Job shops that weld frames, housings and pipe assemblies of up to 3,000 lb need a floor-standing welding positioner: a powered table that carries the work, tilts it until the seam lies flat and turns it under the torch at welding speed. Today these shops turn such work with a crane, and much of the welding is done out of position. The buyer is a maker of shop equipment who will sell 40 positioners a year.

One welder works the machine from beside the table. It stands indoors on a concrete floor that may be drilled, among spatter and grinding dust, and runs a full shift. Users have their own fixtures and grippers. Working height is changed between jobs, with no work on the table, and every bay has a one-tonne hoist. If the supply fails, the work must stay where it is, and nothing may restart by itself.

The maker is a steel fabricator with its own machine shop. It has no patterns, dies or moulds, and one fitter assembles each machine.

| Need | Target or limit |
|---|---|
| Work | 1,361 kg, centre of gravity 152 mm from the table's face and 152 mm off centre |
| Table | 36 in across |
| Tilt | level to 135°, loaded, in 60 s or less |
| Rotation | endless, both ways, 0.1 to 1.2 rpm |
| Height of level table | from 950 mm or lower to 1,100 mm or higher |
| Fixtures | 5/8 in carriage bolts, four at 90°, set anywhere from 150 to 400 mm off centre |
| Grippers | central recess 69.85 × 6.35 mm, 38.1 mm through hole |
| Welding current | 300 A at 60% duty, also while turning |
| Supply | 230 V three-phase, 60 Hz, 20 A outlet |
| Floor space, table level, without leads | 1,700 × 1,250 mm |
| Mass without work | 1,000 kg |

The designer's answer:

**What the load asks**

The work weighs 13.35 kN. Everything depends on how far its centre stands from the axes. For rotation the worst case is the table on edge: 13.35 kN × 0.152 m = 2,030 N·m. For tilt it depends on where I put the axis, so the layout comes first.

**One post, and where the tilt axis goes**

A table carried between two floor towers would be stiff. But a 36 in square swings 1,293 mm across its corners, already more than the 1,250 mm allowed. I clip the corners by 178 mm, which brings the swing to 1,071 mm. Two towers 100 mm wide with 20 mm of air would still make 1,311 mm. So the table overhangs from one post behind it, and two splayed rails run forward under it.

The tilt trunnion is one 50 mm pin across the cradle. It can't pass through the table's own bearing housing, so it passes in front: 73 mm of housing radius plus 25 mm of pin leaves 4 mm at an offset of 102 mm. The axis lies 220 mm below the table's face. The load's centre is then at most √(372² + 254²) = 450 mm from the axis, which makes 6,010 N·m. With 640 N·m from the swinging parts, tilt needs 6,650 N·m.

The post stands 756 mm behind the tilt axis. At the worst angle it sees 13.35 kN × 1.206 m = 16.1 kN·m from the work and about 4 kN·m from the machine, 20 kN·m in all. A 200 × 200 × 10 mm tube has a section modulus of about 425 cm³, so it runs at 47 MPa. Stiffness sets the size: a 150 mm tube of the same wall has less than half of it. A flat spine, two braces and two cross members lead the moment into the rails. The work's centre can hang about 165 mm ahead of the shoes' front edge, so the shoes have four 21 mm anchor holes and the machine must be bolted down.

**Setting the height**

A screw jack could lift the table under load, but nobody needs that. The chassis is a socket that slides on the greased post, and a 25 mm pin holds it in one of five holes, 75 mm apart. A bar on the base plate, 75 mm high, stops it at the lowest one. The hoist takes the bare table by an M20 eye placed over the centre of gravity, so the socket doesn't jam. It lifts about 680 kg, and the eye is rated for 1,200 kg. The pin carries 20 kN in double shear, 21 MPa. Slots in the side plates keep the moment off it. At the highest setting only 234 mm of post stays in the socket. The moment then presses with about 20 kN·m / 0.204 m = 98 kN, so 20 mm bars back the socket where it bears and a cap stiffens the post's top.

**Tilting**

A cylinder on a 250 mm crank loses its lever toward the ends of a 135° swing: 250 × cos 67.5° = 96 mm, so it would have to push almost 70 kN. Gear sectors keep the same lever all the way. Two sectors of module 6, cut as for 102 teeth, mesh with a double pinion of 17. Their pitch radius is 306 mm, so the rated load puts 21.7 kN on the teeth, shared by two rims 25 mm wide. Both rows of the pinion are cut on one sleeve, and both sectors are hobbed together after welding, or one would carry most of the load.

A 1.1 kW, 1,750 rpm brake motor drives through a 600:1 double worm reducer, 3,600:1 in all. I take 40% efficiency: 6.0 N·m × 3,600 × 0.4 gives about 8,600 N·m, and I rate it at 8,500. With 3% lost in the gear teeth, the reducer then gives 8,500 / 6 / 0.97 = 1,460 N·m of its 1,650. The 45 mm end of the cross shaft, taken at the bottom of its keyway, sees about 120 MPa of shear in 42CrMo4. Limit switches stop both ends. If one fails, the deck lands on lugs of the side plates, at -0.5° or 137°, and a friction limiter set to 9 N·m slips. The reducer then briefly takes 1.5 × 1,460 = 2,190 N·m, a third over its rating. That stays open: its maker must allow this peak, or the limiter must come down to about 6.7 N·m.

**Turning without a motor on the cradle**

A motor on the cradle would swing about 30 kg more and drag its power cable through every tilt. I keep it on the chassis and put the rotation worm's input on the tilt axis itself, so that a belt can reach it at any angle. Tilting through the range turns the table by only 135° / (60 × 8) = 0.3°. The belt runs at 5 m/s, where a chain would want oil, so it is a dry HTD 8M belt.

The ratio is 1.3 × 2 × 60 × 8 = 1,248:1. A 0.75 kW DC motor gives 4.1 N·m × 1,248 × 0.47 = 2,400 N·m. With 3% lost in the gear teeth, the worm reducer passes about 310 of its 320 N·m; the work itself asks 2,030 / 8 / 0.97 = 262. But in a jam the drive allows 150% for 15 s, about 465 N·m, so its current limit has to be lowered before release. The bull gear has 144 teeth of module 4 and its pinion 18. I estimate the flank pressure at 1,090 MPa with shocks, too much for soft C45, so both are induction-hardened.

The hollow king pin runs in two taper roller bearings about 200 mm apart. At about 60° of tilt the work bends its 80 mm seat most, with 13.35 kN × √(252² + 152²) mm = 3.9 kN·m, about 82 MPa, and a ground 1.5 mm fillet eases the shoulder. A notch factor of about 2.4 still makes nearly 200 MPa there, most of it reversed as the table turns, so the C45 pin's fatigue strength must be worked out, and a stronger steel chosen if it falls short, as the bearing's own corner allows no larger fillet.

Sixteen millimetre spacers hold the table off the gear. Carriage bolt heads, 8.5 mm high, enter by 50 mm eyes at the slots' outer ends and slide inward over the gear and its guard.

**Welding current**

Current through the bearings would pit them. A spring-loaded copper shoe bears on the gear's underside instead: 300 A over a 38 mm face is 0.26 A/mm². Shoe and work lead terminal are insulated from the frame. The earth strap is the only cable that crosses the tilt joint.

**How it is made and put together**

With no patterns, the structure is laser-cut plate, sawn tube and turned bar, welded. Welding moves things, so every bearing seat is finished afterward: bosses and trunnion bore in line, and the rotation reducer's seat faced square to the king pin. Motors, reducers, roller bearings, belt and switchgear are bought.

The fitter lowers the chassis over the post and pins it, then fits the tilt drive, cradle, table, belt and control box. Five grease nipples serve the bushes and the king pin. A worn shoe comes out downward, and the gearmotor slides in slots to tension the belt. The pendant works at 24 V. Its stop button drops a main contactor that stays out until start is pressed.

**Check against the brief**

- Work: tilt has 8,500 N·m against 6,650, rotation 2,400 against 2,030. Enough by calculation, but both rest on assumed worm efficiencies. To be tested, cold as well.
- Table: 914 mm. Met.
- Tilt: 135° in 46 s. Met, but not with every piece of work at the lowest setting: there the table's corner passes only about 89 mm over the front cross member, so wide or tall work needs a higher setting for full tilt. One step lower, 89 - 75 = 14 mm would be left and the corner would crush a foot on that member, so the bar on the base plate blocks that step. As 89 mm is still short of the 120 mm a foot needs, the tilt runs only while its button is held: the control board latches neither direction.
- Rotation: 1.40 rpm, endless. Met at the top; steadiness at 0.1 rpm is to be tested.
- Height: 915 to 1,215 mm. Met. At the top, 1 mm of total play over 234 mm lets the table lean by about a quarter of a degree.
- Fixtures: 18 mm slots from 120 to 461 mm. Met.
- Grippers: recess and hole as given. Met.
- Welding current: sized for 300 A; shoe heating and wear are to be tested.
- Supply: 2.4 kW, an estimated 12 A behind 16 A fuses. To be tested.
- Floor space: 1,540 × 1,110 mm. Met.
- Mass: about 860 kg by calculation, without a user's fixture. Met.
- Dust, spatter and full shifts: belt, tilt pinion and bull gear are guarded, but the sectors' teeth and the greased post lie open. Wipers for both are to be worked out, and the motors' heating over a shift is to be tested.
- Supply failure: the brakes of both motors fall in, both worm reducers lock at rest and the main contactor drops out, so nothing restarts when the supply returns. The rotation worm alone could creep under vibration, so its motor has a 4 N·m spring brake, which the drive lifts only while it turns the table; even without friction the work asks only 2,030 / 1,248 = 1.6 N·m of it. The motor ends 10 mm short of the far side plate, so the brake reaches out through a 100 mm hole in it. If the belt breaks, the worm holds alone, so its hold under vibration is still to be tested.

design.py (build123d, millimetres) builds the pieces and their assembly, and ends with product, the parts list, where each made piece names the folder of its shop programs. Its other words: bodies: what moves as one, the first standing still; joins: how the copies of a body hold; joints: a tree, each at 0 in the pose drawn; stops: copies that meet at the end of a range; couples: gears, screws, belts and cables; followers: pushed along until they touch; springs: their two ends; cables: drawn only; order: each copy with the way it comes from, and how far; show: about six seconds of the product at work; bends: pressed aside as the other moves; carries: the load of its use; yearly: how many are made in a year; spec: the ratings, loads, sizes and flows of such a product; drives: what moves each axis; tools: tool points with their payload; unit: two parts of one bought reducer or screw. Part 1 of 4:

FILE: design.py
"""Tilt-and-turn welding positioner with a 36 in table, on a single post.

x runs along the rails to the rear, y across them; the table's axis stands on the origin.
"""
import math

from build123d import *


# ---- axes
TABLE_Z = 990
TABLE_ANGLE = 6.5
TILT_X, TILT_Z = -102, 770
TILT_RANGE = 135
TILT_STOPS = (-0.5, 137)  # where the deck lands on the side plates' lugs, past the limit switches
HEIGHT_STEP, STEPS_DOWN, STEPS_UP = 75, 1, 3

# ---- base
RAIL_X, RAIL_Y, RAIL_SPLAY, RAIL_L = 204, 444, 4.5, 1210
SHOE_L, SHOE_W, SHOE_H, SHOE_T, SHOE_RAKE = 1290, 130, 45, 6, 35
SHOE_X, SHOE_LIP = 21, 62  # its middle along the rail, its lip from the web
ANCHOR_D, ANCHOR_X, ANCHOR_Y = 21, 480, 112
WEB_T, WEB_H, WEB_RAKE = 8, 120, 20
FLANGE_W, FLANGE_T = 76, 10
MEMBER_W, MEMBER_WALL, MEMBER_R = 60, 6, 9
FRONT_CROSS_X, FRONT_CROSS_W, REAR_CROSS_X = 11, 80, 778
BRACE_Y, BRACE_ANGLE = 379, 34
SPINE_X, SPINE_T = 535, 20  # carries the post's moment from the braces to the rear cross member
BASE_X, BASE_L, BASE_W, BASE_T = 614, 388, 390, 20
PAD_AT, PAD_L, PAD_W, PAD_ANGLE = (106, 339), 92, 76, 47
POST_X, POST_W, POST_WALL, POST_R, POST_L = 654, 200, 10, 25, 609
STOP_X, STOP_W, STOP_T, STOP_H = 450, 240, 20, 75  # keeps the tilted table's corner off the front cross member
DISC_X, DISC_D, DISC_T = 405, 174, 20
RAIL_BOSS_D, RAIL_BOSS_H, DISC_BOLT = 70, 31, 30
STRAP_Y, STRAP_SCREW, STRAP_W, STRAP_T, LEAD_D = -270, 22, 16, 1.5, 14  # holds the work lead on the rear cross member
FRAME_Z = SHOE_T + WEB_H
BASE_Z = FRAME_Z + BASE_T

# ---- chassis
WALL_T, WALL_IN = 12, 102
WALL_Y = WALL_IN + WALL_T
NOSE_R, WALL_END, WALL_TOP = 95, 768, 915
CHASSIS_Z = BASE_Z + STOP_H + STEPS_DOWN * HEIGHT_STEP
TAIL = [(918, 460), (918, 841), (804, 917)]  # the near plate runs on behind the control box
SOCKET_H, SOCKET_PLAY = 606, 0.5  # the front and rear plates are tacked round their own post on shims of that play
LINER_W, LINER_L, LINER_T = 30, 600, 1.5  # the post runs greased between two liners and four gib screws, which take up the tube's tolerance
GIB_X, GIB_Z, GIB_L = (POST_X - 55, POST_X + 55), (330, 500), 30
SOCKET_IN = POST_W / 2 + SOCKET_PLAY
SOCKET_BAR_H, SOCKET_BAR_T = 60, 20
BELLY_L = 130
WALL_HOLE, WALL_HOLE_D, WALL_BOLT_AT = (512, 872), 25, (781, 886)
STOP_LUGS, STOP_LUG_FOOT = [(150, 195), (-163, -120)], 30  # from and to, along the deck from the tilt axis; dressed to their angles at assembly
EYE_D, EYE_PARK = 20, (440, 640)  # the lifting eye is kept in the far wall
PIN_Z, PIN_D, PIN_PLAY, PIN_HEAD, PIN_NOSE_D, PIN_NOSE_L, CLIP_WIRE = 380, 25, 0.6, 40, 20, 22, 4
PIN_SLOT = 28  # the pin carries the weight only, and the socket the moment
BOSS_D, BOSS_L, BUSH_D, BUSH_FLANGE, BUSH_T = 80, 44, 60, 76, 3
BUSH_PRESS, BUSH_CLOSE = 0.08, 0.06  # the press closes the bore by so much, and it is made that much larger
SHAFT_D, SHAFT_PLAY, NIPPLE_AT = 50, 0.07, BOSS_L / 2
TRUNNION_SHIM_D, TRUNNION_SHIM_T = 62, 2.8  # each pack is made up at assembly, from nothing to 6, for 0.2 of end play
BOSS_IN = WALL_IN + BUSH_T
BOSS_Y = BOSS_IN + BOSS_L
SHELF_Z, SHELF_T, SHELF_R, SHELF_X0, SHELF_X1, SHELF_FOOT = 595, 6, 20, 215, 499, 300
SHELF_Y, SHELF_NOTCH = -420, (396, -368)
ARCH_R, ARCH_T, ARCH_W = 84, 6, 18
STAY_AT, STAY_W = (170, 760), 25
HOOK_AT, HOOK_D, HOOK_HOLE, HOOK_R, HOOK_IN, HOOK_OUT, HOOK_UP = (748, 884), 8, 8.2, 12, 10, 4, 19
PLATE_X0, PLATE_X1, PLATE_Z0, PLATE_Z1, PLATE_T = 540, 1005, 442, 845, 8
PORT_AT, PORT_D = (519, 400), 30  # cable way through both walls
EARTH_AT, INSULATOR_D, INSULATOR_H = (295, 372), 40, 35  # insulated work lead terminal inside the far wall

# ---- tilt drive
SECTOR_M, SECTOR_TEETH, TILT_PINION_TEETH, SECTOR_BACKLASH = 6, 102, 17, 0.25
SECTOR_T, SECTOR_IN, SECTOR_GAPS = 25, 74, (-52, -8)
SECTOR_TOP = (-170, 205)
MESH_ANGLE = -37
TILT_PINION_W, TILT_PINION_END, TILT_HUB_D, TILT_PINION_KEY, HUB_SCREWS = 28, 100.5, 84, 160, (-40, 40)
TILT_WORM_CD, TILT_FIRST_CD, TILT_FIRST_X, TILT_BOX_Y, TILT_BOX_SPIN = 130, 63, 255, 254, -52
TILT_WORM_RATIO, TILT_FIRST_RATIO = 40, 15
TILT_OUT_D, TILT_OUT_KEY, TILT_BOX_HALF, TILT_FIRST_HALF = 45, 160, 85, 60
END_WASHER_D, END_WASHER_T, END_TAP = 60, 6, 24
EAR_R, EAR_ANGLES, EAR_T = 178, (125, 172, 275, 315), 12
EAR_SHIM_BORE, EAR_SHIM_D, EAR_SHIM_T = 13, 19, 1  # each pack is made up, from nothing to 2, to the gap under its ear while the reducer hangs free on the cross shaft
EAR_Y = WALL_Y + EAR_SHIM_T
MOTOR_PILOT, MOTOR_PCD, MOTOR_SHAFT, MOTOR_SHAFT_L, MOTOR_KEY = 110, 130, 19, 40, 28  # IEC 80 face flange
TILT_MOTOR_D, TILT_MOTOR_L = 164, 255
JAW_D, JAW_BORE, JAW_HUB_L, JAW_GAP, JAW_CLEAR, JAW_KEY = 40, 23, 25, 16, 2, 20  # jaw coupling, size 19
LIMITER_D, LIMITER_L, JAW_SCREW_AT = 45, 35, 13
SHAFT_GUARD_D, SHAFT_GUARD_WALL, SHAFT_GUARD_Y, SHAFT_GUARD_L = 60, 4, 188, 294
HOOD_R, HOOD_T, HOOD_FLANGE, HOOD_NOSE_W, HOOD_NOTCH = 63, 2, 20, 140, 16  # 4 clear of the pinion and the sectors
COLLAR_D, COLLAR_L, FLAT_DEPTH, FLAT_W = 80, 20, 2, 16
CAM_R, CAM_RISE, CAM_T, CAM_SCREW_R, TICK_STEP = 45, 5, 3, 14, 15
CAM_RAMP, CAM_DWELL, CAM_SET = 30, 35, 12  # degrees; each cam turns CAM_SET either way in its slots
LIMIT_ANGLES, LIMIT_R, LIMIT_L, LIMIT_W, LIMIT_H, LIMIT_TRAVEL = (0, TILT_RANGE - 180), 72, 65, 36, 42, 5
LIMIT_TRIP, ROLLER_R, ROLLER_GAP = 2, 6, 1
LIMIT_COAST = 0.2  # each switch opens so far, a third of a degree, before its end: the table coasts the rest
LIMIT_HOLES, SWITCH_PLATE_T, INDEX_ANGLE = [(14, -11), (55, 11)], 6, sum(LIMIT_ANGLES) / 2

# ---- cradle and king pin
DECK_Z, DECK_T = 884, 20
DECK_OUTLINE = [(110, 115), (-290, 115), (-290, -352), (-95, -352), (-60, -200), (110, -115)]
HOUSING_D, HOUSING_BORE, HOUSING_L = 146, 100, 260
UPPER_ABUTMENT, ABUTMENT_L = 114, 40  # clears the cage, and leaves a ledge of the cup for a drift
V_RING_D, V_RING_W, V_RING_SEAT, V_RING_GRIP = 140, 7, 5, 0.5
SADDLE_Z, SADDLE_T, SADDLE_X = 712, 12, (30, 110)
UPPER_BEARING = dict(bore=80, od=125, t=29, b=29, cw=22, roller=10.6, n=26, angle=15.75, lean=14.25, apex=-183.2, s=203)  # 32016 X
LOWER_BEARING = dict(bore=60, od=110, t=23.75, b=22, cw=19, roller=11.8, n=19, angle=14.93, lean=13.13, apex=-170.2, s=187.2)  # 30212
SHOULDER_Z, SHOULDER_R, LOWER_CUP_Z = 890, 1.5, 690
SEAT_FIT, CUP_FIT = 0.02, 0.04  # cones m5: the upper is pressed on at the bench, the lower drawn on and set by the nut; cups P7
KING_D, KING_PRESS, KING_COLLAR_D, KING_BORE, KING_TAIL_D, KING_TAIL_Z = 90, 0.07, 106, 38.1, 50, 631
PILOT_D, PILOT_DEPTH = 69.85, 6.35  # 2.75 x 0.25 in recess for grippers
KING_WASHER_T, LOCKNUT_D, LOCKNUT_T, KING_THREAD_PITCH = 3, 80, 13, 2
CAP_T, CAP_PCD, TAIL_SEAL_D, TAIL_SEAL_W = 10, 128, 72, 8
BRUSH_X, BRUSH_D, BRUSH_STEM, BRUSH_HEAD, BRUSH_L, BRUSH_TAP = -172, 40, 18, 36, 101, 18
BRUSH_LIFT, BRUSH_WEAR = 4, 12
HOLDER_D, HOLDER_L, HOLDER_FLOOR, HOLDER_FLANGE, HOLDER_FLANGE_T, HOLDER_PCD = 56, 81, 8, 96, 10, 76
SPRING_D, SPRING_WIRE, SPRING_COILS, SPRING_FREE = 34, 3.5, 6, 75  # 270 N new, 160 N worn
DECK_TOP = DECK_Z + DECK_T
HOUSING_Z = DECK_TOP - HOUSING_L
UPPER_CUP_Z = SHOULDER_Z - UPPER_BEARING["t"]
LOCKNUT_Z = LOWER_CUP_Z - LOWER_BEARING["t"] - KING_WASHER_T - LOCKNUT_T

# ---- table
TABLE_W, TABLE_CLIP, TABLE_T = 914, 178, 24
SLOT_W, SLOT_FROM, SLOT_TO, SLOT_EYE = 18, 120, 461, 50  # for 5/8 in bolts
TABLE_SCREW_R = (112, 212)
LIFT_R, LIFT_ANGLE = 155, 110  # thread for the lifting eye: turned toward the post, it stands over the centre of gravity of all that is lifted
SPACER_D, SPACER_H = 40, 16
GEAR_M, GEAR_TEETH, TURN_PINION_TEETH, GEAR_BACKLASH, GEAR_T = 4, 144, 18, 0.15, 38
PAN_AT, PAN_R, PAN_T, BAND_T = (35, -80), 400, 3, 2
PAN_H = 50  # the heads of the work's carriage bolts pass over the band's top edge
PAN_SCREWS = [(85, 85), (85, -85), (-225, 85), (-255, -120)]
GEAR_TOP = TABLE_Z - TABLE_T - SPACER_H
GEAR_Z = GEAR_TOP - GEAR_T

# ---- rotation drive
TURN_WORM_CD, TURN_WORM_RATIO, TURN_OUT_D, TURN_PINION_W = 90, 60, 35, 44
TURN_HUB_D, TURN_HUB_L, TURN_KEY, TURN_SHRINK = 56, 15, 56, 0.04  # the pinion is shrunk on, and keyed as well
TURN_BOX_PCD, TURN_BOX_PILOT, TURN_FLANGE_T = 140, 90, 14
SPOT_FACE_D, SPOT_FACE_DEPTH, TURN_PILOT_L = 176, 2, 3  # the reducer's seat is faced after welding, square to the king pin and to size from the trunnion bore
TURN_FLANGE_Z = DECK_Z + SPOT_FACE_DEPTH
TURN_BOX_FOOT, TURN_STUB = -62, 2  # the output shaft runs through the case's underside, so that it can stand on an anvil
BELT_PITCH, BELT_TEETH, BELT_W, BELT_SPAN, BELT_Y = 8, 146, 20, 414.5, -403  # HTD 8M
BELT_BACK, BELT_LAND, BELT_TOOTH_R, BELT_TOOTH_AT = 1.6, 0.7, 2.55, 1.35  # from the pitch line
BIG_TEETH, SMALL_TEETH, PULLEY_BORE, PULLEY_W, PULLEY_HUB_END, PULLEY_KEY = 56, 28, 25, 24, 26, 25
GEARMOTOR_Z, GEARMOTOR_RATIO, GEARMOTOR_PCD = 680, 1.3, 90
BELT_SET = 8  # the gearmotor slides this far in its slots, with the guard, to tension the belt
DC_BRAKE_D, DC_BRAKE_L = 86, 40  # the spring brake on the motor's end reaches out through the far wall
GEARMOTOR_FEET = [(x, y) for x in (-40, 40) for y in (30, 140)]
GUARD_Y, GUARD_DEPTH, GUARD_T, GUARD_BACK_T = -370, 50, 2, 3
GUARD_LOBES = [(0, 0, 102), (232, -160, 40), (475, -161, 18), (448, -62, 45)]  # corner circles, from the tilt axis
GUARD_POSTS, PILLAR_D = [(130, -29), (290, -64)], 12

# ---- control box and pendant
BOX_X, BOX_Z, BOX_W, BOX_H, BOX_DEPTH = 771, 638, 406, 356, 150
SHEET_T, LID_SKIRT, LID_GAP, LID_SCREW_AT = 1.5, 18, 0.3, 13
LID_SCREWS = [(25, 1), (-140, -1), (140, -1)]  # along the edge; top or bottom edge
GASKET_T, GASKET_SQUEEZED, GASKET_W = 6, 4, 12
FOOT_W, FOOT_L, FOOT_T, FOOT_SCREW = 44, 340, 2, (214, 153)
GLAND_X, GLAND_AT, GLAND_D = (-150, -100, -50, 60, 150), 50, 20
PLUG_AT, PLUG_D = (169, 30), 25
KNOB_Y, KNOB_AT, BUTTON_HOLE = (95, 15, 150), 108, 22.3  # main switch, speed knob and start button
PANEL_W, PANEL_H, PANEL_T, PANEL_GAP = 370, 300, 4, 10
PANEL_SCREWS = [(x, y) for x in (-172, 172) for y in (-137, 137)]
DIN_L, DIN_Y, DIN_SCREW_X = 320, (92, -112), 150
INTERLOCK_W, INTERLOCK_H, INTERLOCK_IN, INTERLOCK_Z, INTERLOCK_PLAY = 24, 20, 4, 45, 0.1  # it sits in a pocket in the side of each tilt contactor
DRIVE_AT, DRIVE_HOLES = (-25, -15), [(-45, -50), (45, 50)]
TRANSFORMER_AT, TRANSFORMER_HOLES = (-130, -25), [(-28, -32), (28, 32)]
BOARD_AT, BOARD_W, BOARD_H, BOARD_T, BOARD_GAP = (108, -15), 120, 100, 1.6, 12
BOARD_HOLES = [(x, y) for x in (-55, 55) for y in (-45, 45)]
PANEL_EARTH_AT, FRAME_EARTH_AT, LID_EARTH_AT = (-160, -71), (-190, -162), (-150, -130)
STUD_L, STUD_FOOT = 8, 1
POLE_PITCH = 5.08
# screw terminals on the control board: first pole, poles
BOARD_TERMINALS = {"supply": ((-44, 43), 2), "coils": ((-24, 43), 5), "limits": ((12, 43), 4), "drive": ((-44, -43), 4), "speed": ((-19, -43), 3), "pendant": ((4, -43), 7)}
PENDANT_AT, PENDANT_L, PENDANT_W, PENDANT_H, PENDANT_SKIRT, PENDANT_R = (690, -171), 296, 68, 70, 14, 4
BUTTON_X, BUTTON_PITCH, PENDANT_GLAND_Z = -101, 46.5, 28
PENDANT_PILLARS = [(-134, 14), (132, 19)]
JUNCTION_AT, JUNCTION_HOLES = (515, 835), [(-58, 0), (58, 0)]

MAINS_PLUG_AT, MAINS_PLUG_ANGLE, MAINS_PLUG_D = (1510, -335), -18, 42
WORK_PLUG_AT, WORK_PLUG_ANGLE, WORK_PLUG_D = (1290, -625), -28, 30

# ---- the user's fixture and rule
RING_D, RING_H, SHIM_T, SLEEVE_D, SLEEVE_BORE, SLEEVE_PITCH = 272, 105, 3, 240, 156, 6
FIXTURE_H, SLEEVE_FLANGE, SLEEVE_IN = 170, 28, 40
CLAMP_L, CLAMP_H, CLAMP_T, CLAMP_W, CLAMP_BOLT_R = 72, 50, 6, 56, 180
SHIM_ANGLES, SHIM_L, SHIM_W, SHIM_R = (-88, -25), 85, 36, 162
HANDLE_ANGLE, HANDLE_D, HANDLE_R = -47, 12, 48
LOCK_ANGLE, LOCK_W, LOCK_T, LOCK_SCREW_Z = -2, 30, 6, (78, 156)
RULE_AT, RULE_L, RULE_W, RULE_T = (752, -261), 380, 54, 3

# ---- standard parts
COARSE = {3: 0.5, 4: 0.7, 5: 0.8, 6: 1, 8: 1.25, 10: 1.5, 12: 1.75, 16: 2, 20: 2.5, 30: 3.5}
CLEAR = {3: 3.4, 4: 4.5, 5: 5.5, 6: 6.6, 8: 9, 10: 11, 12: 13.5, 16: 17.5, 30: 33}
SOCKET_HEAD = {4: (7, 3), 5: (8.5, 4), 6: (10, 5), 8: (13, 6), 10: (16, 8), 12: (18, 10), 16: (24, 14)}  # diameter, key
HEXAGON = {4: (7, 2.8), 6: (10, 4), 8: (13, 5.3), 10: (16, 6.4), 12: (18, 7.5), 16: (24, 10), 30: (46, 18.7)}  # across flats, head
PAN_HEAD = {3: (5.6, 2.4), 4: (8, 3.1), 5: (9.5, 3.7)}
COUNTERSUNK = 2.24  # ISO 10642 head over thread
KEYS = {19: (6, 6, 3.5, 2.8), 25: (8, 7, 4, 3.3), 35: (10, 8, 5, 3.3), 45: (14, 9, 5.5, 3.8), 50: (14, 9, 5.5, 3.8)}  # DIN 6885: width, height, depth in shaft and hub
CLINCH_HOLE = 5.4  # for an M4 self-clinching nut
SLIP_FIT = 0.04  # off a shaft that is pushed into its hub by hand
WELD_GAP = 0.4  # a laser-cut hole over the round piece that is welded in
HOB_TIP = 0.25  # the radius that the hob leaves at a wheel's roots, in modules
EDGE_BREAK, SHEET_BREAK = 0.5, 0.3  # on the cut edges of plate and of sheet that a hand meets

UP = (Align.CENTER, Align.CENTER, Align.MIN)
DOWN = (Align.CENTER, Align.CENTER, Align.MAX)
FLIP = Rot(180, 0, 0)
ACROSS = Plane.YZ.location  # +z along x


def sin(a):
    return math.sin(math.radians(a))


def cos(a):
    return math.cos(math.radians(a))


def tan(a):
    return math.tan(math.radians(a))


def polar(r, a, about=(0, 0)):
    return about[0] + r * cos(a), about[1] + r * sin(a)


def turned(point, a, about=(0, 0)):
    return polar(point[1], a + 90, polar(point[0], a, about))


def circle_of(d, count, start=45, about=(0, 0)):
    return [polar(d / 2, start + 360 * k / count, about) for k in range(count)]


def near(at, y, spin=0):
    """A place on the chassis' side: the piece's x and y are x and z, its +z points to the drive side."""
    return Location((at[0], y, at[1]), (90, 0, 0)) * Rot(0, 0, spin)


def far(at, y, spin=0):
    """The same, with the piece's +z pointing away from the drive side."""
    return near(at, y, spin) * FLIP


def radial(r, z, angle=0):
    """A place on a round face, with +z pointing outward."""
    return Rot(0, 0, angle) * Location((r, 0, z), (0, 90, 0))


def meshing(driver_teeth, driver_angle, teeth, line):
    """The angle at which a pinion's teeth lie in a wheel's gaps; line runs from wheel to pinion."""
    return (line + 180 + (180 + (line - driver_angle) * driver_teeth) / teeth) % (360 / teeth)


# ---- places that follow from the sizes
TILT = (TILT_X, TILT_Z)
TILT_SHAFT = polar(SECTOR_M * (SECTOR_TEETH + TILT_PINION_TEETH) / 2, MESH_ANGLE, TILT)
TILT_SHAFT_SPIN = meshing(SECTOR_TEETH, 0, TILT_PINION_TEETH, MESH_ANGLE) - 2 * 360 / TILT_PINION_TEETH  # the keys face the hood's cover
TILT_MOTOR = turned((TILT_FIRST_X, TILT_WORM_CD - TILT_FIRST_CD), TILT_BOX_SPIN, TILT_SHAFT)
EARS = [polar(EAR_R, a, TILT_SHAFT) for a in EAR_ANGLES]
MOTOR_SCREWS = circle_of(MOTOR_PCD, 4, about=TILT_MOTOR)
GEAR_CD = GEAR_M * (GEAR_TEETH + TURN_PINION_TEETH) / 2
TURN_PINION = (TILT_X - TURN_WORM_CD, -math.sqrt(GEAR_CD ** 2 - (TILT_X - TURN_WORM_CD) ** 2))
TURN_PINION_SPIN = meshing(GEAR_TEETH, TABLE_ANGLE, TURN_PINION_TEETH, math.degrees(math.atan2(TURN_PINION[1], TURN_PINION[0])))
TURN_PINION_Z = GEAR_Z - 7  # low enough for the heads of the work's carriage bolts to pass over its shaft
TURN_BOX_SCREWS = circle_of(TURN_BOX_PCD, 4, about=TURN_PINION)
BELT_SLOPE = -math.degrees(math.asin((TILT_Z - GEARMOTOR_Z) / BELT_SPAN))
GEARMOTOR = polar(BELT_SPAN, BELT_SLOPE, TILT)
TABLE_SCREWS = [p for r in TABLE_SCREW_R for p in circle_of(2 * r, 4, 0)]
CAP_SCREWS = circle_of(CAP_PCD, 4)
LIMIT_SCREWS = [turned((LIMIT_R + u, v), a) for a in LIMIT_ANGLES for u, v in LIMIT_HOLES]
GIBS = [(x, z) for x in GIB_X for z in GIB_Z]
LIFT_AT = polar(LIFT_R, LIFT_ANGLE)
PIN_HOLES = [PIN_Z + k * HEIGHT_STEP - BASE_Z for k in range(-STEPS_DOWN, STEPS_UP + 1)]
FAR_WALL_TAPS = {EYE_D: [EYE_PARK], 16: GIBS, 12: EARS, 10: [EARTH_AT], 5: [(TILT_X + x, TILT_Z + y) for x, y in LIMIT_SCREWS] + [(JUNCTION_AT[0] + x, JUNCTION_AT[1] + y) for x, y in JUNCTION_HOLES]}
HOLDER_SCREWS = circle_of(HOLDER_PCD, 2, 90)
DECK_TAPS = {10: TURN_BOX_SCREWS, 6: PAN_SCREWS + [(BRUSH_X + x, y) for x, y in HOLDER_SCREWS]}
FOOT_SCREWS = [(sx * FOOT_SCREW[0], sy * FOOT_SCREW[1]) for sx in (-1, 1) for sy in (-1, 1)]
DIN_SCREWS = [(s * DIN_SCREW_X, y) for y in DIN_Y for s in (-1, 1)]
UNIT_SCREWS = [(at[0] + x, at[1] + y) for at, holes in ((DRIVE_AT, DRIVE_HOLES), (TRANSFORMER_AT, TRANSFORMER_HOLES)) for x, y in holes]
BOARD_SCREWS = [(BOARD_AT[0] + x, BOARD_AT[1] + y) for x, y in BOARD_HOLES]
BUTTONS = [(BUTTON_X + k * BUTTON_PITCH, 0) for k in range(5)]
BRACE_X = FRONT_CROSS_X + FRONT_CROSS_W / 2
BRACE_L = (BRACE_Y - SPINE_T / 2) / sin(BRACE_ANGLE)
SPINE_END = REAR_CROSS_X - MEMBER_W / 2
BELLY_FOOT = TILT_X + (TILT_Z - CHASSIS_Z) - NOSE_R * math.sqrt(2)


def cross_half(x):
    """From the middle of the base to a rail's web, at x."""
    return RAIL_Y - (x - RAIL_X) * tan(RAIL_SPLAY) - WEB_T / 2 / cos(RAIL_SPLAY)


# ======================================================================== shared features

def tapped(d, depth):
    """A blind thread at the current places, with the tap drill three pitches deeper."""
    core, drilled = d - COARSE[d], depth + 3 * COARSE[d]
    Cylinder(d / 2, depth, align=DOWN, mode=Mode.SUBTRACT)
    Cylinder(core / 2, drilled, align=DOWN, mode=Mode.SUBTRACT)
    with Locations((0, 0, -drilled)):
        Cone(0, core / 2, core / 2 / tan(59), align=DOWN, mode=Mode.SUBTRACT)


def round_holes(d, places):
    """Round holes in the current sketch."""
    with Locations(*places):
        Circle(d / 2, mode=Mode.SUBTRACT)


def slots(length, width, places):
    """Slots along x in the current sketch."""
    with Locations(*places):
        SlotOverall(length, width, mode=Mode.SUBTRACT)


def rims(plate):
    """The outlines of a plate's two faces."""
    faces = plate.faces().filter_by(Plane.XY).sort_by(Axis.Z)
    return faces[0].outer_wire().edges() + faces[-1].outer_wire().edges()


def keyseat(d, z, length):
    """A closed keyway on the +x side of a shaft along z."""
    width, height, depth, _ = KEYS[d]
    with BuildSketch(radial(d / 2 - depth, z)) as seat:
        SlotOverall(length, width)
    extrude(seat.sketch, amount=height, mode=Mode.SUBTRACT)


def keyway(d, z0, z1):
    """A hub's keyway on the +x side of its bore."""
    with Locations((0, 0, z0)):
        Box(d / 2 + KEYS[d][3], KEYS[d][0], z1 - z0, align=(Align.MIN, Align.CENTER, Align.MIN), mode=Mode.SUBTRACT)


def key_place(d, z):
    return radial(d / 2 - KEYS[d][2], z)


def set_screw_place(d, z, length):
    """The top of a set screw that bears on the key of a shaft."""
    return radial(d / 2 + KEYS[d][1] - KEYS[d][2] + length, z)


def steps(z, *lands, edge=0.5, inside=False):
    """The outline (r, z) of a turned face from z up through lands (diameter, z of its end), with the standing edges chamfered."""
    way = 1 if inside else -1
    radii = [None, *(d / 2 for d, _ in lands), None]
    points = []
    for k, (d, end) in enumerate(lands, 1):
        r = d / 2
        low, high = (other is None or way * (other - r) > edge for other in (radii[k - 1], radii[k + 1]))
        points += [(r + way * edge, z), (r, z + edge)] if low else [(r, z)]
        points += [(r, end - edge), (r + way * edge, end)] if high else [(r, end)]
        z = end
    return points


def section(outside, inside=None):
    """Half the section of a turned piece."""
    inside = inside or [(0, outside[0][1]), (0, outside[-1][1])]
    with BuildSketch(Plane.XZ) as half:
        Polygon(*outside, *inside[::-1], align=None)
    return half.sketch


def gear_teeth(module, teeth, backlash, root_r=0):
    """20 degree involute teeth, one of them on +x; root_r rounds a wheel's roots."""
    pitch = module * teeth / 2
    base, root, tip = pitch * cos(20), pitch - 1.25 * module, pitch + module

    def half(r):
        pressure = math.acos(min(base / r, 1))
        return math.degrees((math.pi * module / 2 - backlash) / (2 * pitch) + tan(20) - math.radians(20) - math.tan(pressure) + pressure)

    def spot(middle, side, r, aside=0):
        return polar(r, middle + side * (half(r) + math.degrees(aside * module / r)))

    start = max(base, root + 0.7 * root_r)
    stations = [start + (tip - start) * f for f in ((0, 0.5, 1) if root > base else (0, 0.12, 0.35, 0.68, 1))]
    foot = 0.39 if base > root else 0.74 * root_r / module  # the hob's fillet at the root, in modules
    edges = []
    for k in range(teeth):
        a, b = 360 * k / teeth, 360 * (k + 1) / teeth
        for side in (-1, 1):
            flank = [spot(a, side, r) for r in stations]
            edges += [Edge.make_three_point_arc(*flank[i:i + 3]) for i in range(0, len(flank) - 1, 2)]
            if base > root:
                neck = spot(a, side, root + 0.52 * module)
                edges += [Edge.make_line(neck, flank[0]), Edge.make_three_point_arc(spot(a, side, root, foot), spot(a, side, root + 0.18 * module, 0.11), neck)]
            elif root_r:
                edges.append(Edge.make_three_point_arc(spot(a, side, root, foot), spot(a, side, root + 0.2 * root_r, 0.2 * root_r / module), flank[0]))
        edges.append(Edge.make_three_point_arc(spot(a, -1, tip), polar(tip, a), spot(a, 1, tip)))
        edges.append(Edge.make_three_point_arc(spot(a, 1, root, foot), polar(root, (a + b) / 2), spot(b, -1, root, foot)))
    face = Face(Wire(edges))
    return face if face.normal_at().Z > 0 else -face


def hull_normals(lobes):
    """For circles (x, y, r) in counter-clockwise order: the outward direction of the tangent that leaves each."""
    return [math.degrees(math.atan2(b[1] - a[1], b[0] - a[0]) - math.acos((a[2] - b[2]) / math.dist(a[:2], b[:2]))) for a, b in zip(lobes, lobes[1:] + lobes[:1])]


def hull(lobes, inset=0):
    """The outline that a band round these circles takes."""
    normals = hull_normals(lobes)
    with BuildSketch() as outline:
        with BuildLine():
            for k, (lobe, after) in enumerate(zip(lobes, lobes[1:] + lobes[:1])):
                r, come, go = lobe[2] - inset, normals[k - 1], normals[k]
                if r:
                    ThreePointArc(polar(r, come, lobe), polar(r, come + (go - come) % 360 / 2, lobe), polar(r, go, lobe))
                Line(polar(r, go, lobe), polar(after[2] - inset, go, after))
        make_face()
    return outline.sketch


def channel_section(plane, width, depth, radius):
    """The section of a sheet with two edges bent up."""
    with BuildSketch(plane) as bent:
        with Locations((0, depth)):
            RectangleRounded(width, 2 * depth, radius + SHEET_T)
            RectangleRounded(width - 2 * SHEET_T, 2 * depth - 2 * SHEET_T, radius, mode=Mode.SUBTRACT)
            Rectangle(width, depth, align=(Align.CENTER, Align.MIN), mode=Mode.SUBTRACT)
    return bent.sketch


def tray(width, height, depth, radius=SHEET_T):
    """A sheet with four sides bent up, which meet at their inner edges; the rim's edges are broken."""
    bend, corner = radius + SHEET_T, SHEET_T + 0.2
    extrude(channel_section(Plane.XZ, width, depth, radius), amount=height / 2 - bend, both=True)
    extrude(channel_section(Plane.YZ, height, depth, radius), amount=width / 2 - bend, both=True)
    with Locations(*[(0, s * (height - SHEET_T) / 2, bend) for s in (-1, 1)]):
        Box(width - 2 * corner, SHEET_T, depth - bend, align=UP)
    with Locations(*[(s * (width - SHEET_T) / 2, 0, bend) for s in (-1, 1)]):
        Box(SHEET_T, height - 2 * corner, depth - bend, align=UP)
    chamfer([edge for edge in edges().group_by(Axis.Z)[-1] if edge.length > 2 * SHEET_T], SHEET_BREAK)


def on_side(width, height, side, along, z):
    """A place on the outside of a tray's side ("+x", "-y", ...), with +z pointing outward."""
    s = 1 if side[0] == "+" else -1
    if side[1] == "x":
        return Location((s * width / 2, along, z), (0, 90 * s, 0))
    return Location((along, s * height / 2, z), (-90 * s, 0, 0))


def side_holes(width, height, holes):
    for side, along, z, d in holes:
        with Locations(on_side(width, height, side, along, z)):
            Cylinder(d / 2, SHEET_T, align=DOWN, mode=Mode.SUBTRACT)


def sawn_tube(width, start, end, start_mitre, end_mitre):
    """Rectangular tube along x, between two mitres."""
    with BuildSketch(Plane.YZ.offset(start - width)) as tube:
        RectangleRounded(width, WEB_H, MEMBER_R)
        RectangleRounded(width - 2 * MEMBER_WALL, WEB_H - 2 * MEMBER_WALL, MEMBER_R - MEMBER_WALL, mode=Mode.SUBTRACT)
    extrude(tube.sketch, amount=end - start + 2 * width)
    split(bisect_by=Plane((start, 0, 0), z_dir=(1, -tan(start_mitre), 0)), keep=Keep.TOP)
    split(bisect_by=Plane((end, 0, 0), z_dir=(1, -tan(end_mitre), 0)), keep=Keep.BOTTOM)


# ======================================================================== base

def make_rail_shoe():
    with BuildPart() as shoe:
        with BuildSketch(Plane.YZ):
            Polygon((0, 0), (SHOE_W, 0), (SHOE_W, SHOE_T), (SHOE_T, SHOE_T), (SHOE_T, SHOE_H), (0, SHOE_H), align=None)
        extrude(amount=SHOE_L / 2, both=True)
        for s in (-1, 1):
            split(bisect_by=Plane((s * SHOE_L / 2, 0, SHOE_H), z_dir=(s, 0, -tan(SHOE_RAKE))), keep=Keep.BOTTOM)
        with Locations((-ANCHOR_X, ANCHOR_Y), (ANCHOR_X, ANCHOR_Y)):
            Hole(ANCHOR_D / 2)
    return shoe.part


def make_rail_web():
    with BuildPart() as web:
        with BuildSketch(Plane.XZ):
            Polygon((-RAIL_L / 2 + WEB_H * tan(WEB_RAKE), -WEB_H / 2), (RAIL_L / 2, -WEB_H / 2), (RAIL_L / 2, WEB_H / 2), (-RAIL_L / 2, WEB_H / 2), align=None)
        extrude(amount=WEB_T / 2, both=True)
    return web.part


def make_rail_flange():
    with BuildPart() as flange:
        Box(RAIL_L, FLANGE_W, FLANGE_T)
    return flange.part


def make_front_cross_member():
    with BuildPart() as member:
        sawn_tube(FRONT_CROSS_W, -cross_half(FRONT_CROSS_X), cross_half(FRONT_CROSS_X), -RAIL_SPLAY, RAIL_SPLAY)
    return member.part


def make_rear_cross_member():
    with BuildPart() as member:
        sawn_tube(MEMBER_W, -cross_half(REAR_CROSS_X), cross_half(REAR_CROSS_X), -RAIL_SPLAY, RAIL_SPLAY)
        with Locations((STRAP_Y + STRAP_SCREW, 0, WEB_H / 2)):
            Hole(3, MEMBER_WALL)
    return member.part


def make_brace():
    with BuildPart() as brace:
        sawn_tube(MEMBER_W, 0, BRACE_L, BRACE_ANGLE, BRACE_ANGLE - 90)
    return brace.part


def make_spine():
    with BuildPart() as spine:
        Box(SPINE_END - SPINE_X, SPINE_T, WEB_H, align=(Align.MIN, Align.CENTER, Align.CENTER))
    return spine.part


def make_pad():
    with BuildPart() as pad:
        with BuildSketch():
            RectangleRounded(PAD_L, PAD_W, 3)
        extrude(amount=BASE_T)
    return pad.part


def make_base_plate():
    with BuildPart() as plate:
        with BuildSketch():
            RectangleRounded(BASE_L, BASE_W, 10)
        extrude(amount=BASE_T)
        chamfer(rims(plate), EDGE_BREAK)
    return plate.part


def make_post():
    """Its foot is bevel-welded to the base plate. Its faces are left bare and greased."""
    with BuildPart() as post:
        with BuildSketch():
            RectangleRounded(POST_W, POST_W, POST_R)
            RectangleRounded(POST_W - 2 * POST_WALL, POST_W - 2 * POST_WALL, POST_R - POST_WALL, mode=Mode.SUBTRACT)
        extrude(amount=POST_L)
        with Locations(*[near((0, z), 0) for z in PIN_HOLES]):
            Cylinder(PIN_D / 2, 2 * POST_W, mode=Mode.SUBTRACT)
    return post.part


def make_post_cap():
    # keeps the post's top square where the socket bears on it
    side = POST_W - 2 * POST_WALL - WELD_GAP
    with BuildPart() as cap:
        with BuildSketch():
            RectangleRounded(side, side, POST_R - POST_WALL)
        extrude(amount=WALL_T)
    return cap.part


def make_height_stop():
    """Both side plates land on it at the lowest setting, right above the braces. It is dressed until the pin enters the lowest hole."""
    with BuildPart() as stop:
        Box(STOP_T, STOP_W, STOP_H, align=UP)
    return stop.part


RAIL_BOSS = steps(0, (RAIL_BOSS_D, RAIL_BOSS_H), edge=1), steps(0, (DISC_BOLT, RAIL_BOSS_H), inside=True)
RAIL_DISC = steps(0, (DISC_D, DISC_T), edge=2), steps(0, (CLEAR[DISC_BOLT], DISC_T), inside=True)


def make_rail_boss():
    with BuildPart() as boss:
        revolve(section(*RAIL_BOSS), Axis.Z)
    return boss.part


def make_rail_disc():
    with BuildPart() as disc:
        revolve(section(*RAIL_DISC), Axis.Z)
    return disc.part


# ======================================================================== chassis

def wall_outline(rear):
    """A side plate: round nose, a front edge at 45 degrees that clears the table at full tilt, a stop lug for each end of the tilt, and the holes that both plates have."""
    with BuildSketch() as wall:
        add(hull([(*TILT, NOSE_R), (BELLY_FOOT, CHASSIS_Z, 0), (WALL_END, CHASSIS_Z, 0), *[(*p, 0) for p in rear]]))
        top, foot = DECK_Z - TILT_Z, DECK_Z - TILT_Z - STOP_LUG_FOOT
        for (start, end), angle in zip(STOP_LUGS, TILT_STOPS):
            Polygon(*[turned(p, angle, TILT) for p in ((start - STOP_LUG_FOOT, foot), (end + STOP_LUG_FOOT, foot), (end, top), (start, top))], align=None)
        round_holes(BOSS_D + WELD_GAP, [TILT, TILT_SHAFT])
        round_holes(PORT_D, [PORT_AT])
        slots(PIN_SLOT, PIN_D, [(POST_X, PIN_Z)])
    return wall.sketch


def make_near_side_plate():
    with BuildPart() as plate:
        with BuildSketch():
            add(wall_outline(TAIL))
            round_holes(2 * ARCH_R, [GEARMOTOR])
            round_holes(MOTOR_PILOT + WELD_GAP, [TILT_MOTOR])
            round_holes(CLEAR[8], MOTOR_SCREWS)
            round_holes(HOOK_HOLE, [HOOK_AT])
            round_holes(WALL_HOLE_D, [WALL_HOLE])
            round_holes(16, [WALL_BOLT_AT])
        extrude(amount=WALL_T)
        chamfer(rims(plate), EDGE_BREAK)
    return plate.part


def make_far_side_plate():
    with BuildPart() as plate:
        with BuildSketch():
            add(wall_outline([(WALL_END, WALL_TOP)]))
            round_holes(SHAFT_GUARD_D + WELD_GAP, [TILT_MOTOR])
            round_holes(DC_BRAKE_D + BELT_SET + 6, [GEARMOTOR])  # for the rotation motor's brake
            round_holes(26, MOTOR_SCREWS)  # for the key that tightens the motor's screws
        extrude(amount=WALL_T)
        chamfer(rims(plate), EDGE_BREAK)
        for d, places in FAR_WALL_TAPS.items():
            with Locations(*places):
                Hole(d / 2)
    return plate.part


def make_socket_plate():
    with BuildPart() as plate:
        Box(2 * WALL_IN, SOCKET_H, WALL_T, align=(Align.CENTER, Align.MIN, Align.MIN))
    return plate.part


def make_socket_liner():
    with BuildPart() as liner:
        Box(LINER_W, LINER_L, LINER_T, align=(Align.CENTER, Align.MIN, Align.MIN))
    return liner.part


def make_socket_bar():
    """Backs the socket's front foot, and its rear where the post's top bears at the two highest settings.
    The front bar covers its plate's outer seams, so both its ends are welded to the side plates, with 8 mm fillets in front and on top."""
    with BuildPart() as bar:
        Box(2 * WALL_IN, SOCKET_BAR_H, SOCKET_BAR_T, align=UP)
    return bar.part


def make_belly_plate():
    with BuildPart() as plate:
        Box(BELLY_L, 2 * WALL_IN, WALL_T, align=(Align.MAX, Align.CENTER, Align.MIN))
    return plate.part


BOSS = steps(0, (BOSS_D, BOSS_L), edge=1), steps(0, (BUSH_D, BOSS_L), edge=1, inside=True)
BUSH = steps(-BUSH_T, (BUSH_FLANGE, 0), (BUSH_D + BUSH_PRESS, BOSS_L)), steps(-BUSH_T, (SHAFT_D + BUSH_CLOSE, BOSS_L), inside=True)
GREASE_HOLE = 4


def make_bearing_boss():
    with BuildPart() as boss:
        revolve(section(*BOSS), Axis.Z)
        with Locations(radial(BOSS_D / 2, NIPPLE_AT)):
            Cylinder(3, BOSS_D / 2, align=DOWN, mode=Mode.SUBTRACT)
    return boss.part


def make_bush():
    with BuildPart() as bush:
        revolve(section(*BUSH), Axis.Z)
        with Locations(radial(0, NIPPLE_AT)):
            Cylinder(GREASE_HOLE / 2, BUSH_D, align=UP, mode=Mode.SUBTRACT)
    return bush.part


SHELF_SCREWS = [(GEARMOTOR[0] + x, GUARD_Y + y) for x, y in GEARMOTOR_FEET]


def make_shelf():
    drop = SHELF_Z - SHELF_FOOT
    with BuildPart() as shelf:
        with BuildSketch(Plane.XZ.offset(WALL_Y)) as bent:
            Polygon((SHELF_X0, -SHELF_T), (SHELF_X1 - SHELF_T, -SHELF_T), (SHELF_X1 - SHELF_T, -drop), (SHELF_X1, -drop), (SHELF_X1, 0), (SHELF_X0, 0), align=None)
            fillet(bent.vertices().sort_by_distance((SHELF_X1, 0))[0], SHELF_R + SHELF_T)
            fillet(bent.vertices().sort_by_distance((SHELF_X1 - SHELF_T, -SHELF_T))[0], SHELF_R)
        extrude(amount=-SHELF_Y - WALL_Y)
        with Locations(SHELF_NOTCH):  # room for the belt guard
            Box(SHELF_X1, -SHELF_Y, 2 * SHELF_T, align=(Align.MAX, Align.MAX, Align.CENTER), mode=Mode.SUBTRACT)
        bend = shelf.faces().filter_by(GeomType.CYLINDER).edges().filter_by(Axis.Y)
        welded = shelf.faces().sort_by(Axis.Y)[-1].edges()
        chamfer([edge for edge in shelf.edges() - bend - welded if edge.length > 2 * SHELF_T], EDGE_BREAK)
        with BuildSketch():
            with Locations(*SHELF_SCREWS):
                SlotCenterToCenter(BELT_SET, CLEAR[10])
        extrude(amount=-SHELF_T, mode=Mode.SUBTRACT)
    return shelf.part


def make_motor_collar():
    with BuildPart() as collar:
        with BuildSketch():
            Circle(ARCH_R + ARCH_T)
            Circle(ARCH_R, mode=Mode.SUBTRACT)
            Rectangle(3 * ARCH_R, 2 * ARCH_R, align=(Align.CENTER, Align.MAX), mode=Mode.SUBTRACT)
            with GridLocations(2 * ARCH_R + ARCH_T, 0, 2, 1):
                Rectangle(ARCH_T, GEARMOTOR_Z - SHELF_Z, align=(Align.CENTER, Align.MAX))
        extrude(amount=ARCH_W)
    return collar.part


STAY_L, STAY_TAP = -GUARD_Y - WALL_Y, 20


def make_guard_stay():
    with BuildPart() as stay:
        Box(STAY_W, STAY_W, STAY_L, align=UP)
        with Locations((0, 0, STAY_L)):
            tapped(8, STAY_TAP)
    return stay.part


def make_hook():
    with BuildPart() as hook:
        with BuildLine(Plane.XZ) as rod:
            Line((0, -HOOK_IN), (0, HOOK_OUT))
            JernArc((0, HOOK_OUT), (0, 1), HOOK_R, -90)
            Line((HOOK_R, HOOK_OUT + HOOK_R), (HOOK_R + HOOK_UP, HOOK_OUT + HOOK_R))
        with BuildSketch(Plane.XY.offset(-HOOK_IN)):
            Circle(HOOK_D / 2)
        sweep(path=rod.line)
    return hook.part


def make_box_plate():
    with BuildPart() as plate:
        with BuildSketch():
            with Locations((PLATE_X0 - BOX_X, PLATE_Z0 - BOX_Z)):
                RectangleRounded(PLATE_X1 - PLATE_X0, PLATE_Z1 - PLATE_Z0, 2, align=(Align.MIN, Align.MIN))
        extrude(amount=PLATE_T)
        chamfer(rims(plate), EDGE_BREAK)
        with Locations(*FOOT_SCREWS):
            Hole(3)
        with Locations(FRAME_EARTH_AT):
            Hole(2)
    return plate.part


PIN_L = 2 * WALL_Y + PIN_NOSE_L
PIN_CLIP_AT = 2 * WALL_Y + 8
HEIGHT_PIN = steps(-20, (PIN_HEAD, 0), (PIN_D - PIN_PLAY, 2 * WALL_Y + 2), (PIN_NOSE_D, PIN_L), edge=1.5)


def make_height_pin():
    with BuildPart() as pin:
        revolve(section(HEIGHT_PIN), Axis.Z)
        with Locations(radial(0, PIN_CLIP_AT)):
            Cylinder((CLIP_WIRE + 0.5) / 2, PIN_HEAD, mode=Mode.SUBTRACT)
    return pin.part


# ======================================================================== tilt drive

CROSS_STEP = TILT_BOX_Y - TILT_BOX_HALF
CROSS_END = TILT_BOX_Y + TILT_BOX_HALF - 1
CROSS_SHAFT = steps(-BOSS_Y, (SHAFT_D - SHAFT_PLAY, CROSS_STEP), (TILT_OUT_D - SLIP_FIT, CROSS_END), edge=1)
TILT_PINION_TIP = SECTOR_M * (TILT_PINION_TEETH + 2)
TILT_PINION_FACES = [(-TILT_PINION_END, TILT_PINION_W - TILT_PINION_END), (TILT_PINION_END - TILT_PINION_W, TILT_PINION_END)]
DRIVE_SHAFT_Y0 = MOTOR_SHAFT_L - WALL_Y + JAW_GAP
DRIVE_SHAFT_Y1 = TILT_BOX_Y - TILT_FIRST_HALF - MOTOR_SHAFT_L - JAW_GAP
DRIVE_SHAFT = steps(DRIVE_SHAFT_Y0, (MOTOR_SHAFT - SLIP_FIT, DRIVE_SHAFT_Y1))
DRIVE_SHAFT_KEYS = (DRIVE_SHAFT_Y0 + JAW_SCREW_AT, DRIVE_SHAFT_Y1 - JAW_SCREW_AT)


def tilt_pinion_blank(tip=TILT_PINION_TIP):
    (start, first), (second, end) = TILT_PINION_FACES
    return steps(start, (tip, first), (TILT_HUB_D, second), (tip, end), edge=1), steps(start, (SHAFT_D, end), inside=True)


def make_cross_shaft():
    """Its shoulder and the end washer clamp it in the reducer's hollow shaft."""
    with BuildPart() as shaft:
        revolve(section(CROSS_SHAFT), Axis.Z)
        keyseat(SHAFT_D, 0, TILT_PINION_KEY)
        keyseat(TILT_OUT_D, TILT_BOX_Y, TILT_OUT_KEY)
        with Locations((0, 0, CROSS_END)):
            tapped(12, END_TAP)
    return shaft.part


def make_tilt_pinion():
    """Both rows of teeth are cut in line on one stiff sleeve, so that the two sectors share the load."""
    with BuildPart() as pinion:
        for start, _ in TILT_PINION_FACES:
            extrude(Pos(0, 0, start) * gear_teeth(SECTOR_M, TILT_PINION_TEETH, SECTOR_BACKLASH), amount=TILT_PINION_W)
        Cylinder(TILT_HUB_D / 2, 2 * TILT_PINION_END)
        revolve(section(*tilt_pinion_blank(TILT_PINION_TIP + 0.02)), Axis.Z, mode=Mode.INTERSECT)
        keyway(SHAFT_D, -TILT_PINION_END, TILT_PINION_END)
        with Locations(*[radial(0, z) for z in HUB_SCREWS]):
            Cylinder(5, TILT_HUB_D, align=UP, mode=Mode.SUBTRACT)
    return pinion.part


HOOD_DEPTH = 2 * HOOD_R - HOOD_T
HOOD_SCREWS = [(sx * HOOD_NOSE_W / 2, sy * (HOOD_R + HOOD_FLANGE / 2 + 1)) for sx in (-1, 1) for sy in (-1, 1)]


def make_pinion_hood():
    """A hat section from wall to wall round the pinion; the sectors enter through the notches beside its nose."""
    inner, under, edge = HOOD_R - HOOD_T, HOOD_DEPTH - HOOD_T, HOOD_R + HOOD_FLANGE
    with BuildPart() as hood:
        with BuildSketch(Plane.YZ) as hat:
            Polygon((0, 0), (HOOD_R, 0), (HOOD_R, under), (edge, under), (edge, HOOD_DEPTH), (inner, HOOD_DEPTH), (inner, HOOD_T), (0, HOOD_T), align=None)
            for corner, radius in (((HOOD_R, 0), 2 * HOOD_T), ((inner, HOOD_T), HOOD_T), ((HOOD_R, under), HOOD_T), ((inner, HOOD_DEPTH), 2 * HOOD_T)):
                fillet(hat.vertices().sort_by_distance(corner)[0], radius)
            mirror(about=Plane.YZ)
        extrude(amount=WALL_IN, both=True)
        with GridLocations(HOOD_NOSE_W + WALL_IN, 0, 2, 1):
            Box(WALL_IN, 2 * edge, HOOD_NOTCH, align=UP, mode=Mode.SUBTRACT)
        with Locations(*[(x, y, HOOD_DEPTH) for x, y in HOOD_SCREWS]):
            Hole(CLINCH_HOLE / 2, HOOD_T)
    return hood.part


def make_hood_cover():
    with BuildPart() as cover:
        with BuildSketch():
            RectangleRounded(2 * WALL_IN - 6, 2 * (HOOD_R + HOOD_FLANGE), 4)
            round_holes(CLEAR[4], HOOD_SCREWS)
        extrude(amount=HOOD_T)
    return cover.part


def make_drive_shaft():
    """It floats between two jaw couplings, which take up what the motor and the reducer are out of line."""
    with BuildPart() as shaft:
        revolve(section(DRIVE_SHAFT), Axis.Z)
        for z in DRIVE_SHAFT_KEYS:
            keyseat(MOTOR_SHAFT, z, JAW_KEY)
    return shaft.part

def make_shaft_guard():
    with BuildPart() as guard:
        Cylinder(SHAFT_GUARD_D / 2, SHAFT_GUARD_L, align=UP)
        Hole(SHAFT_GUARD_D / 2 - SHAFT_GUARD_WALL)
    return guard.part


# ======================================================================== cradle

def sector_blank():
    """The plate before its teeth are cut; both ends of the rim lie in a gap. It is solid, so that no hand is caught against the walls."""
    tip = SECTOR_M * (SECTOR_TEETH + 2) / 2
    front, rear = (360 * (k + 0.5) / SECTOR_TEETH for k in SECTOR_GAPS)
    with BuildSketch() as blank:
        with BuildLine():
            ThreePointArc(polar(tip, front), polar(tip, (front + rear) / 2), polar(tip, rear))
            Polyline(polar(tip, rear), polar(tip - 25, rear), (SECTOR_TOP[1], DECK_Z - TILT_Z), (SECTOR_TOP[0], DECK_Z - TILT_Z), polar(tip - 25, front), polar(tip, front))
        make_face()
    return blank.sketch


def make_sector():
    with BuildPart() as sector:
        extrude(sector_blank(), amount=SECTOR_T, dir=(0, 0, 1))
        extrude(gear_teeth(SECTOR_M, SECTOR_TEETH, SECTOR_BACKLASH, HOB_TIP * SECTOR_M), amount=SECTOR_T, mode=Mode.INTERSECT)
        chamfer(rims(sector), EDGE_BREAK)
        Hole(SHAFT_D / 2)
    return sector.part


def make_deck():
    with BuildPart() as deck:
        with BuildSketch() as outline:
            Polygon(*DECK_OUTLINE, align=None)
            fillet(outline.vertices(), 25)
            round_holes(HOUSING_D + WELD_GAP, [(0, 0)])
            round_holes(HOLDER_D + WELD_GAP, [(BRUSH_X, 0)])
        extrude(amount=DECK_T)
        chamfer(rims(deck), EDGE_BREAK)
        with Locations(TURN_PINION):
            Hole(TURN_BOX_PILOT / 2)
            Cylinder(SPOT_FACE_D / 2, SPOT_FACE_DEPTH, align=UP, mode=Mode.SUBTRACT)
        for d, places in DECK_TAPS.items():
            with Locations(*places):
                Hole(d / 2)
    return deck.part


def make_saddle():
    with BuildPart() as saddle:
        with BuildSketch():
            with Locations((SADDLE_X[0], 0)):
                Rectangle(SADDLE_X[1] - SADDLE_X[0], 2 * SECTOR_IN, align=(Align.MIN, Align.CENTER))
            round_holes(HOUSING_D, [(0, 0)])
        extrude(amount=SADDLE_T)
    return saddle.part


COLLAR = steps(0, (COLLAR_D, COLLAR_L), edge=1), steps(0, (SHAFT_D, COLLAR_L), edge=1, inside=True)
HOUSING_TOP = HOUSING_L + V_RING_SEAT
CUP_SEATS = [(LOWER_BEARING["od"] - CUP_FIT, 0, LOWER_CUP_Z - HOUSING_Z), (UPPER_BEARING["od"] - CUP_FIT, UPPER_CUP_Z - HOUSING_Z, HOUSING_TOP)]  # diameter, from, to
HOUSING = (steps(0, (HOUSING_D, HOUSING_L), (V_RING_D, HOUSING_TOP), edge=1),
           steps(0, (CUP_SEATS[0][0], CUP_SEATS[0][2]), (HOUSING_BORE, CUP_SEATS[1][1] - ABUTMENT_L), (UPPER_ABUTMENT, CUP_SEATS[1][1]), (CUP_SEATS[1][0], HOUSING_TOP), edge=1, inside=True))
HOUSING_NIPPLE, CAP_TAP = 140, 12
CAP = steps(-CAP_T, (HOUSING_D, 0), (LOWER_BEARING["od"] - 0.2, 3)), steps(-CAP_T, (TAIL_SEAL_D, TAIL_SEAL_W + 0.5 - CAP_T), (LOWER_BEARING["bore"] + 4, 3), inside=True)
CAM_Y = BOSS_Y + 1
TRUNNION = steps(-BOSS_Y, (SHAFT_D - SHAFT_PLAY, CAM_Y), edge=1)
FLAT_Y, CAM_TAP = SECTOR_IN - COLLAR_L / 2, 12
HOLDER_SEAT = HOLDER_L - DECK_T
HOLDER = steps(0, (HOLDER_D, HOLDER_SEAT - HOLDER_FLANGE_T), (HOLDER_FLANGE, HOLDER_SEAT), (HOLDER_D, HOLDER_L)), steps(0, (BRUSH_STEM + 0.5, HOLDER_FLOOR), (BRUSH_D + 0.2, HOLDER_L), inside=True)
GROUND_SHOE = steps(-BRUSH_L, (BRUSH_STEM, -BRUSH_HEAD), (BRUSH_D, 0), edge=1)
SPRING_Z = DECK_TOP - HOLDER_L + HOLDER_FLOOR
SPRING_L = GEAR_Z - BRUSH_HEAD - SPRING_Z


def make_trunnion_collar():
    with BuildPart() as collar:
        revolve(section(*COLLAR), Axis.Z)
        with Locations(radial(0, COLLAR_L / 2)):
            Cylinder(6, COLLAR_D, align=UP, mode=Mode.SUBTRACT)
    return collar.part


def make_king_pin_housing():
    with BuildPart() as housing:
        revolve(section(*HOUSING), Axis.Z)
        with Locations(*[Pos(x, y) * FLIP for x, y in CAP_SCREWS]):
            tapped(6, CAP_TAP)
        with Locations(radial(0, HOUSING_NIPPLE)):
            Cylinder(3, HOUSING_D, align=UP, mode=Mode.SUBTRACT)
    return housing.part


def make_housing_cap():
    with BuildPart() as cap:
        revolve(section(*CAP), Axis.Z)
        with Locations(*CAP_SCREWS):
            Hole(CLEAR[6] / 2)
    return cap.part


def make_trunnion_pin():
    with BuildPart() as pin:
        revolve(section(TRUNNION), Axis.Z)
        with Locations(*[radial(SHAFT_D / 2 - FLAT_DEPTH, s * FLAT_Y) for s in (-1, 1)]):
            Box(FLAT_W, SHAFT_D, SHAFT_D, align=UP, mode=Mode.SUBTRACT)
        with Locations(*[(s * CAM_SCREW_R, 0, CAM_Y) for s in (-1, 1)]):
            tapped(6, CAM_TAP)
    return pin.part


def make_shoe_holder():
    """Insulates the shoe from the cradle. It is screwed under the deck, so that a worn shoe comes out downward."""
    with BuildPart() as holder:
        revolve(section(*HOLDER), Axis.Z)
        with Locations(*HOLDER_SCREWS):
            Hole(CLEAR[6] / 2)
    return holder.part


def make_ground_shoe():
    with BuildPart() as shoe:
        revolve(section(GROUND_SHOE), Axis.Z)
        with Locations(Pos(0, 0, -BRUSH_L) * FLIP):
            tapped(10, BRUSH_TAP)
    return shoe.part


def make_shoe_spring():
    with BuildPart() as spring:
        Cylinder(SPRING_D / 2, SPRING_L, align=UP)
        Hole(SPRING_D / 2 - SPRING_WIRE)
    return spring.part


RAMP_AT = polar(-ROLLER_R, CAM_RAMP, (CAM_R + ROLLER_GAP + LIMIT_TRIP + LIMIT_COAST + ROLLER_R, 0))  # where the roller stands at the end of the tilt
CAM_SCREWS = [(-CAM_SCREW_R, 0), (CAM_SCREW_R, 0)]
# the cam and the switch plate are seen from the far side, so their angles run the other way
TICKS = [[polar(CAM_R - 2, a - INDEX_ANGLE), polar(CAM_R - (8 if a % 45 else 14), a - INDEX_ANGLE)] for a in range(0, TILT_RANGE + 1, TICK_STEP)]
INDEX = [[polar(CAM_R + 9, -INDEX_ANGLE), polar(CAM_R + 27, -INDEX_ANGLE)]]
SWITCH_PLATE_HOLES = [(x, -y) for x, y in LIMIT_SCREWS]


def engraved(lines, z):
    """Laser-engraved lines on the face at z."""
    for a, b in lines:
        with Locations(Location(((a[0] + b[0]) / 2, (a[1] + b[1]) / 2, z), (0, 0, math.degrees(math.atan2(b[1] - a[1], b[0] - a[0]))))):
            Box(math.dist(a, b), 0.25, 0.3, align=DOWN, mode=Mode.SUBTRACT)


def make_limit_cam():
    """Two lie back to back: the outer one stops the table level, the inner one at full tilt."""
    with BuildPart() as cam:
        with BuildSketch():
            Polygon(polar(CAM_R - 5, -CAM_DWELL - 5), polar(CAM_R + 15, -CAM_DWELL + 5), polar(5, CAM_RAMP - 90, RAMP_AT), polar(10, CAM_RAMP + 90, RAMP_AT), align=None)
            Circle(CAM_R + CAM_RISE, mode=Mode.INTERSECT)
            Circle(CAM_R)
            for a in (0, 180):
                SlotArc(Edge.make_three_point_arc(*[polar(CAM_SCREW_R, a + k * CAM_SET) for k in (-1, 0, 1)]), CLEAR[6], mode=Mode.SUBTRACT)
        extrude(amount=CAM_T)
        engraved(TICKS, CAM_T)
    return cam.part


def make_switch_plate():
    first, last = -LIMIT_ANGLES[0] - 22, -LIMIT_ANGLES[1] + 22
    inner, outer = CAM_R + 6, LIMIT_R + LIMIT_L + 4
    with BuildPart() as plate:
        with BuildSketch() as outline:
            with BuildLine():
                ThreePointArc(polar(inner, first), polar(inner, -INDEX_ANGLE), polar(inner, last))
                ThreePointArc(polar(outer, first + 10), polar(outer, -INDEX_ANGLE), polar(outer, last - 10))
                Line(polar(inner, first), polar(outer, first + 10))
                Line(polar(inner, last), polar(outer, last - 10))
            make_face()
            fillet(outline.vertices(), 4)
            round_holes(CLEAR[6], SWITCH_PLATE_HOLES)
        extrude(amount=SWITCH_PLATE_T, dir=(0, 0, 1))
        engraved(INDEX, SWITCH_PLATE_T)
    return plate.part


def make_gear_guard_floor():
    with BuildPart() as floor:
        with BuildSketch():
            with Locations(PAN_AT):
                Circle(PAN_R - BAND_T)
            round_holes(HOUSING_D + 20, [(0, 0)])
            round_holes(HOLDER_D + 14, [(BRUSH_X, 0)])
            round_holes(TURN_BOX_PILOT, [TURN_PINION])
            round_holes(CLEAR[6], PAN_SCREWS)
        extrude(amount=PAN_T)
    return floor.part
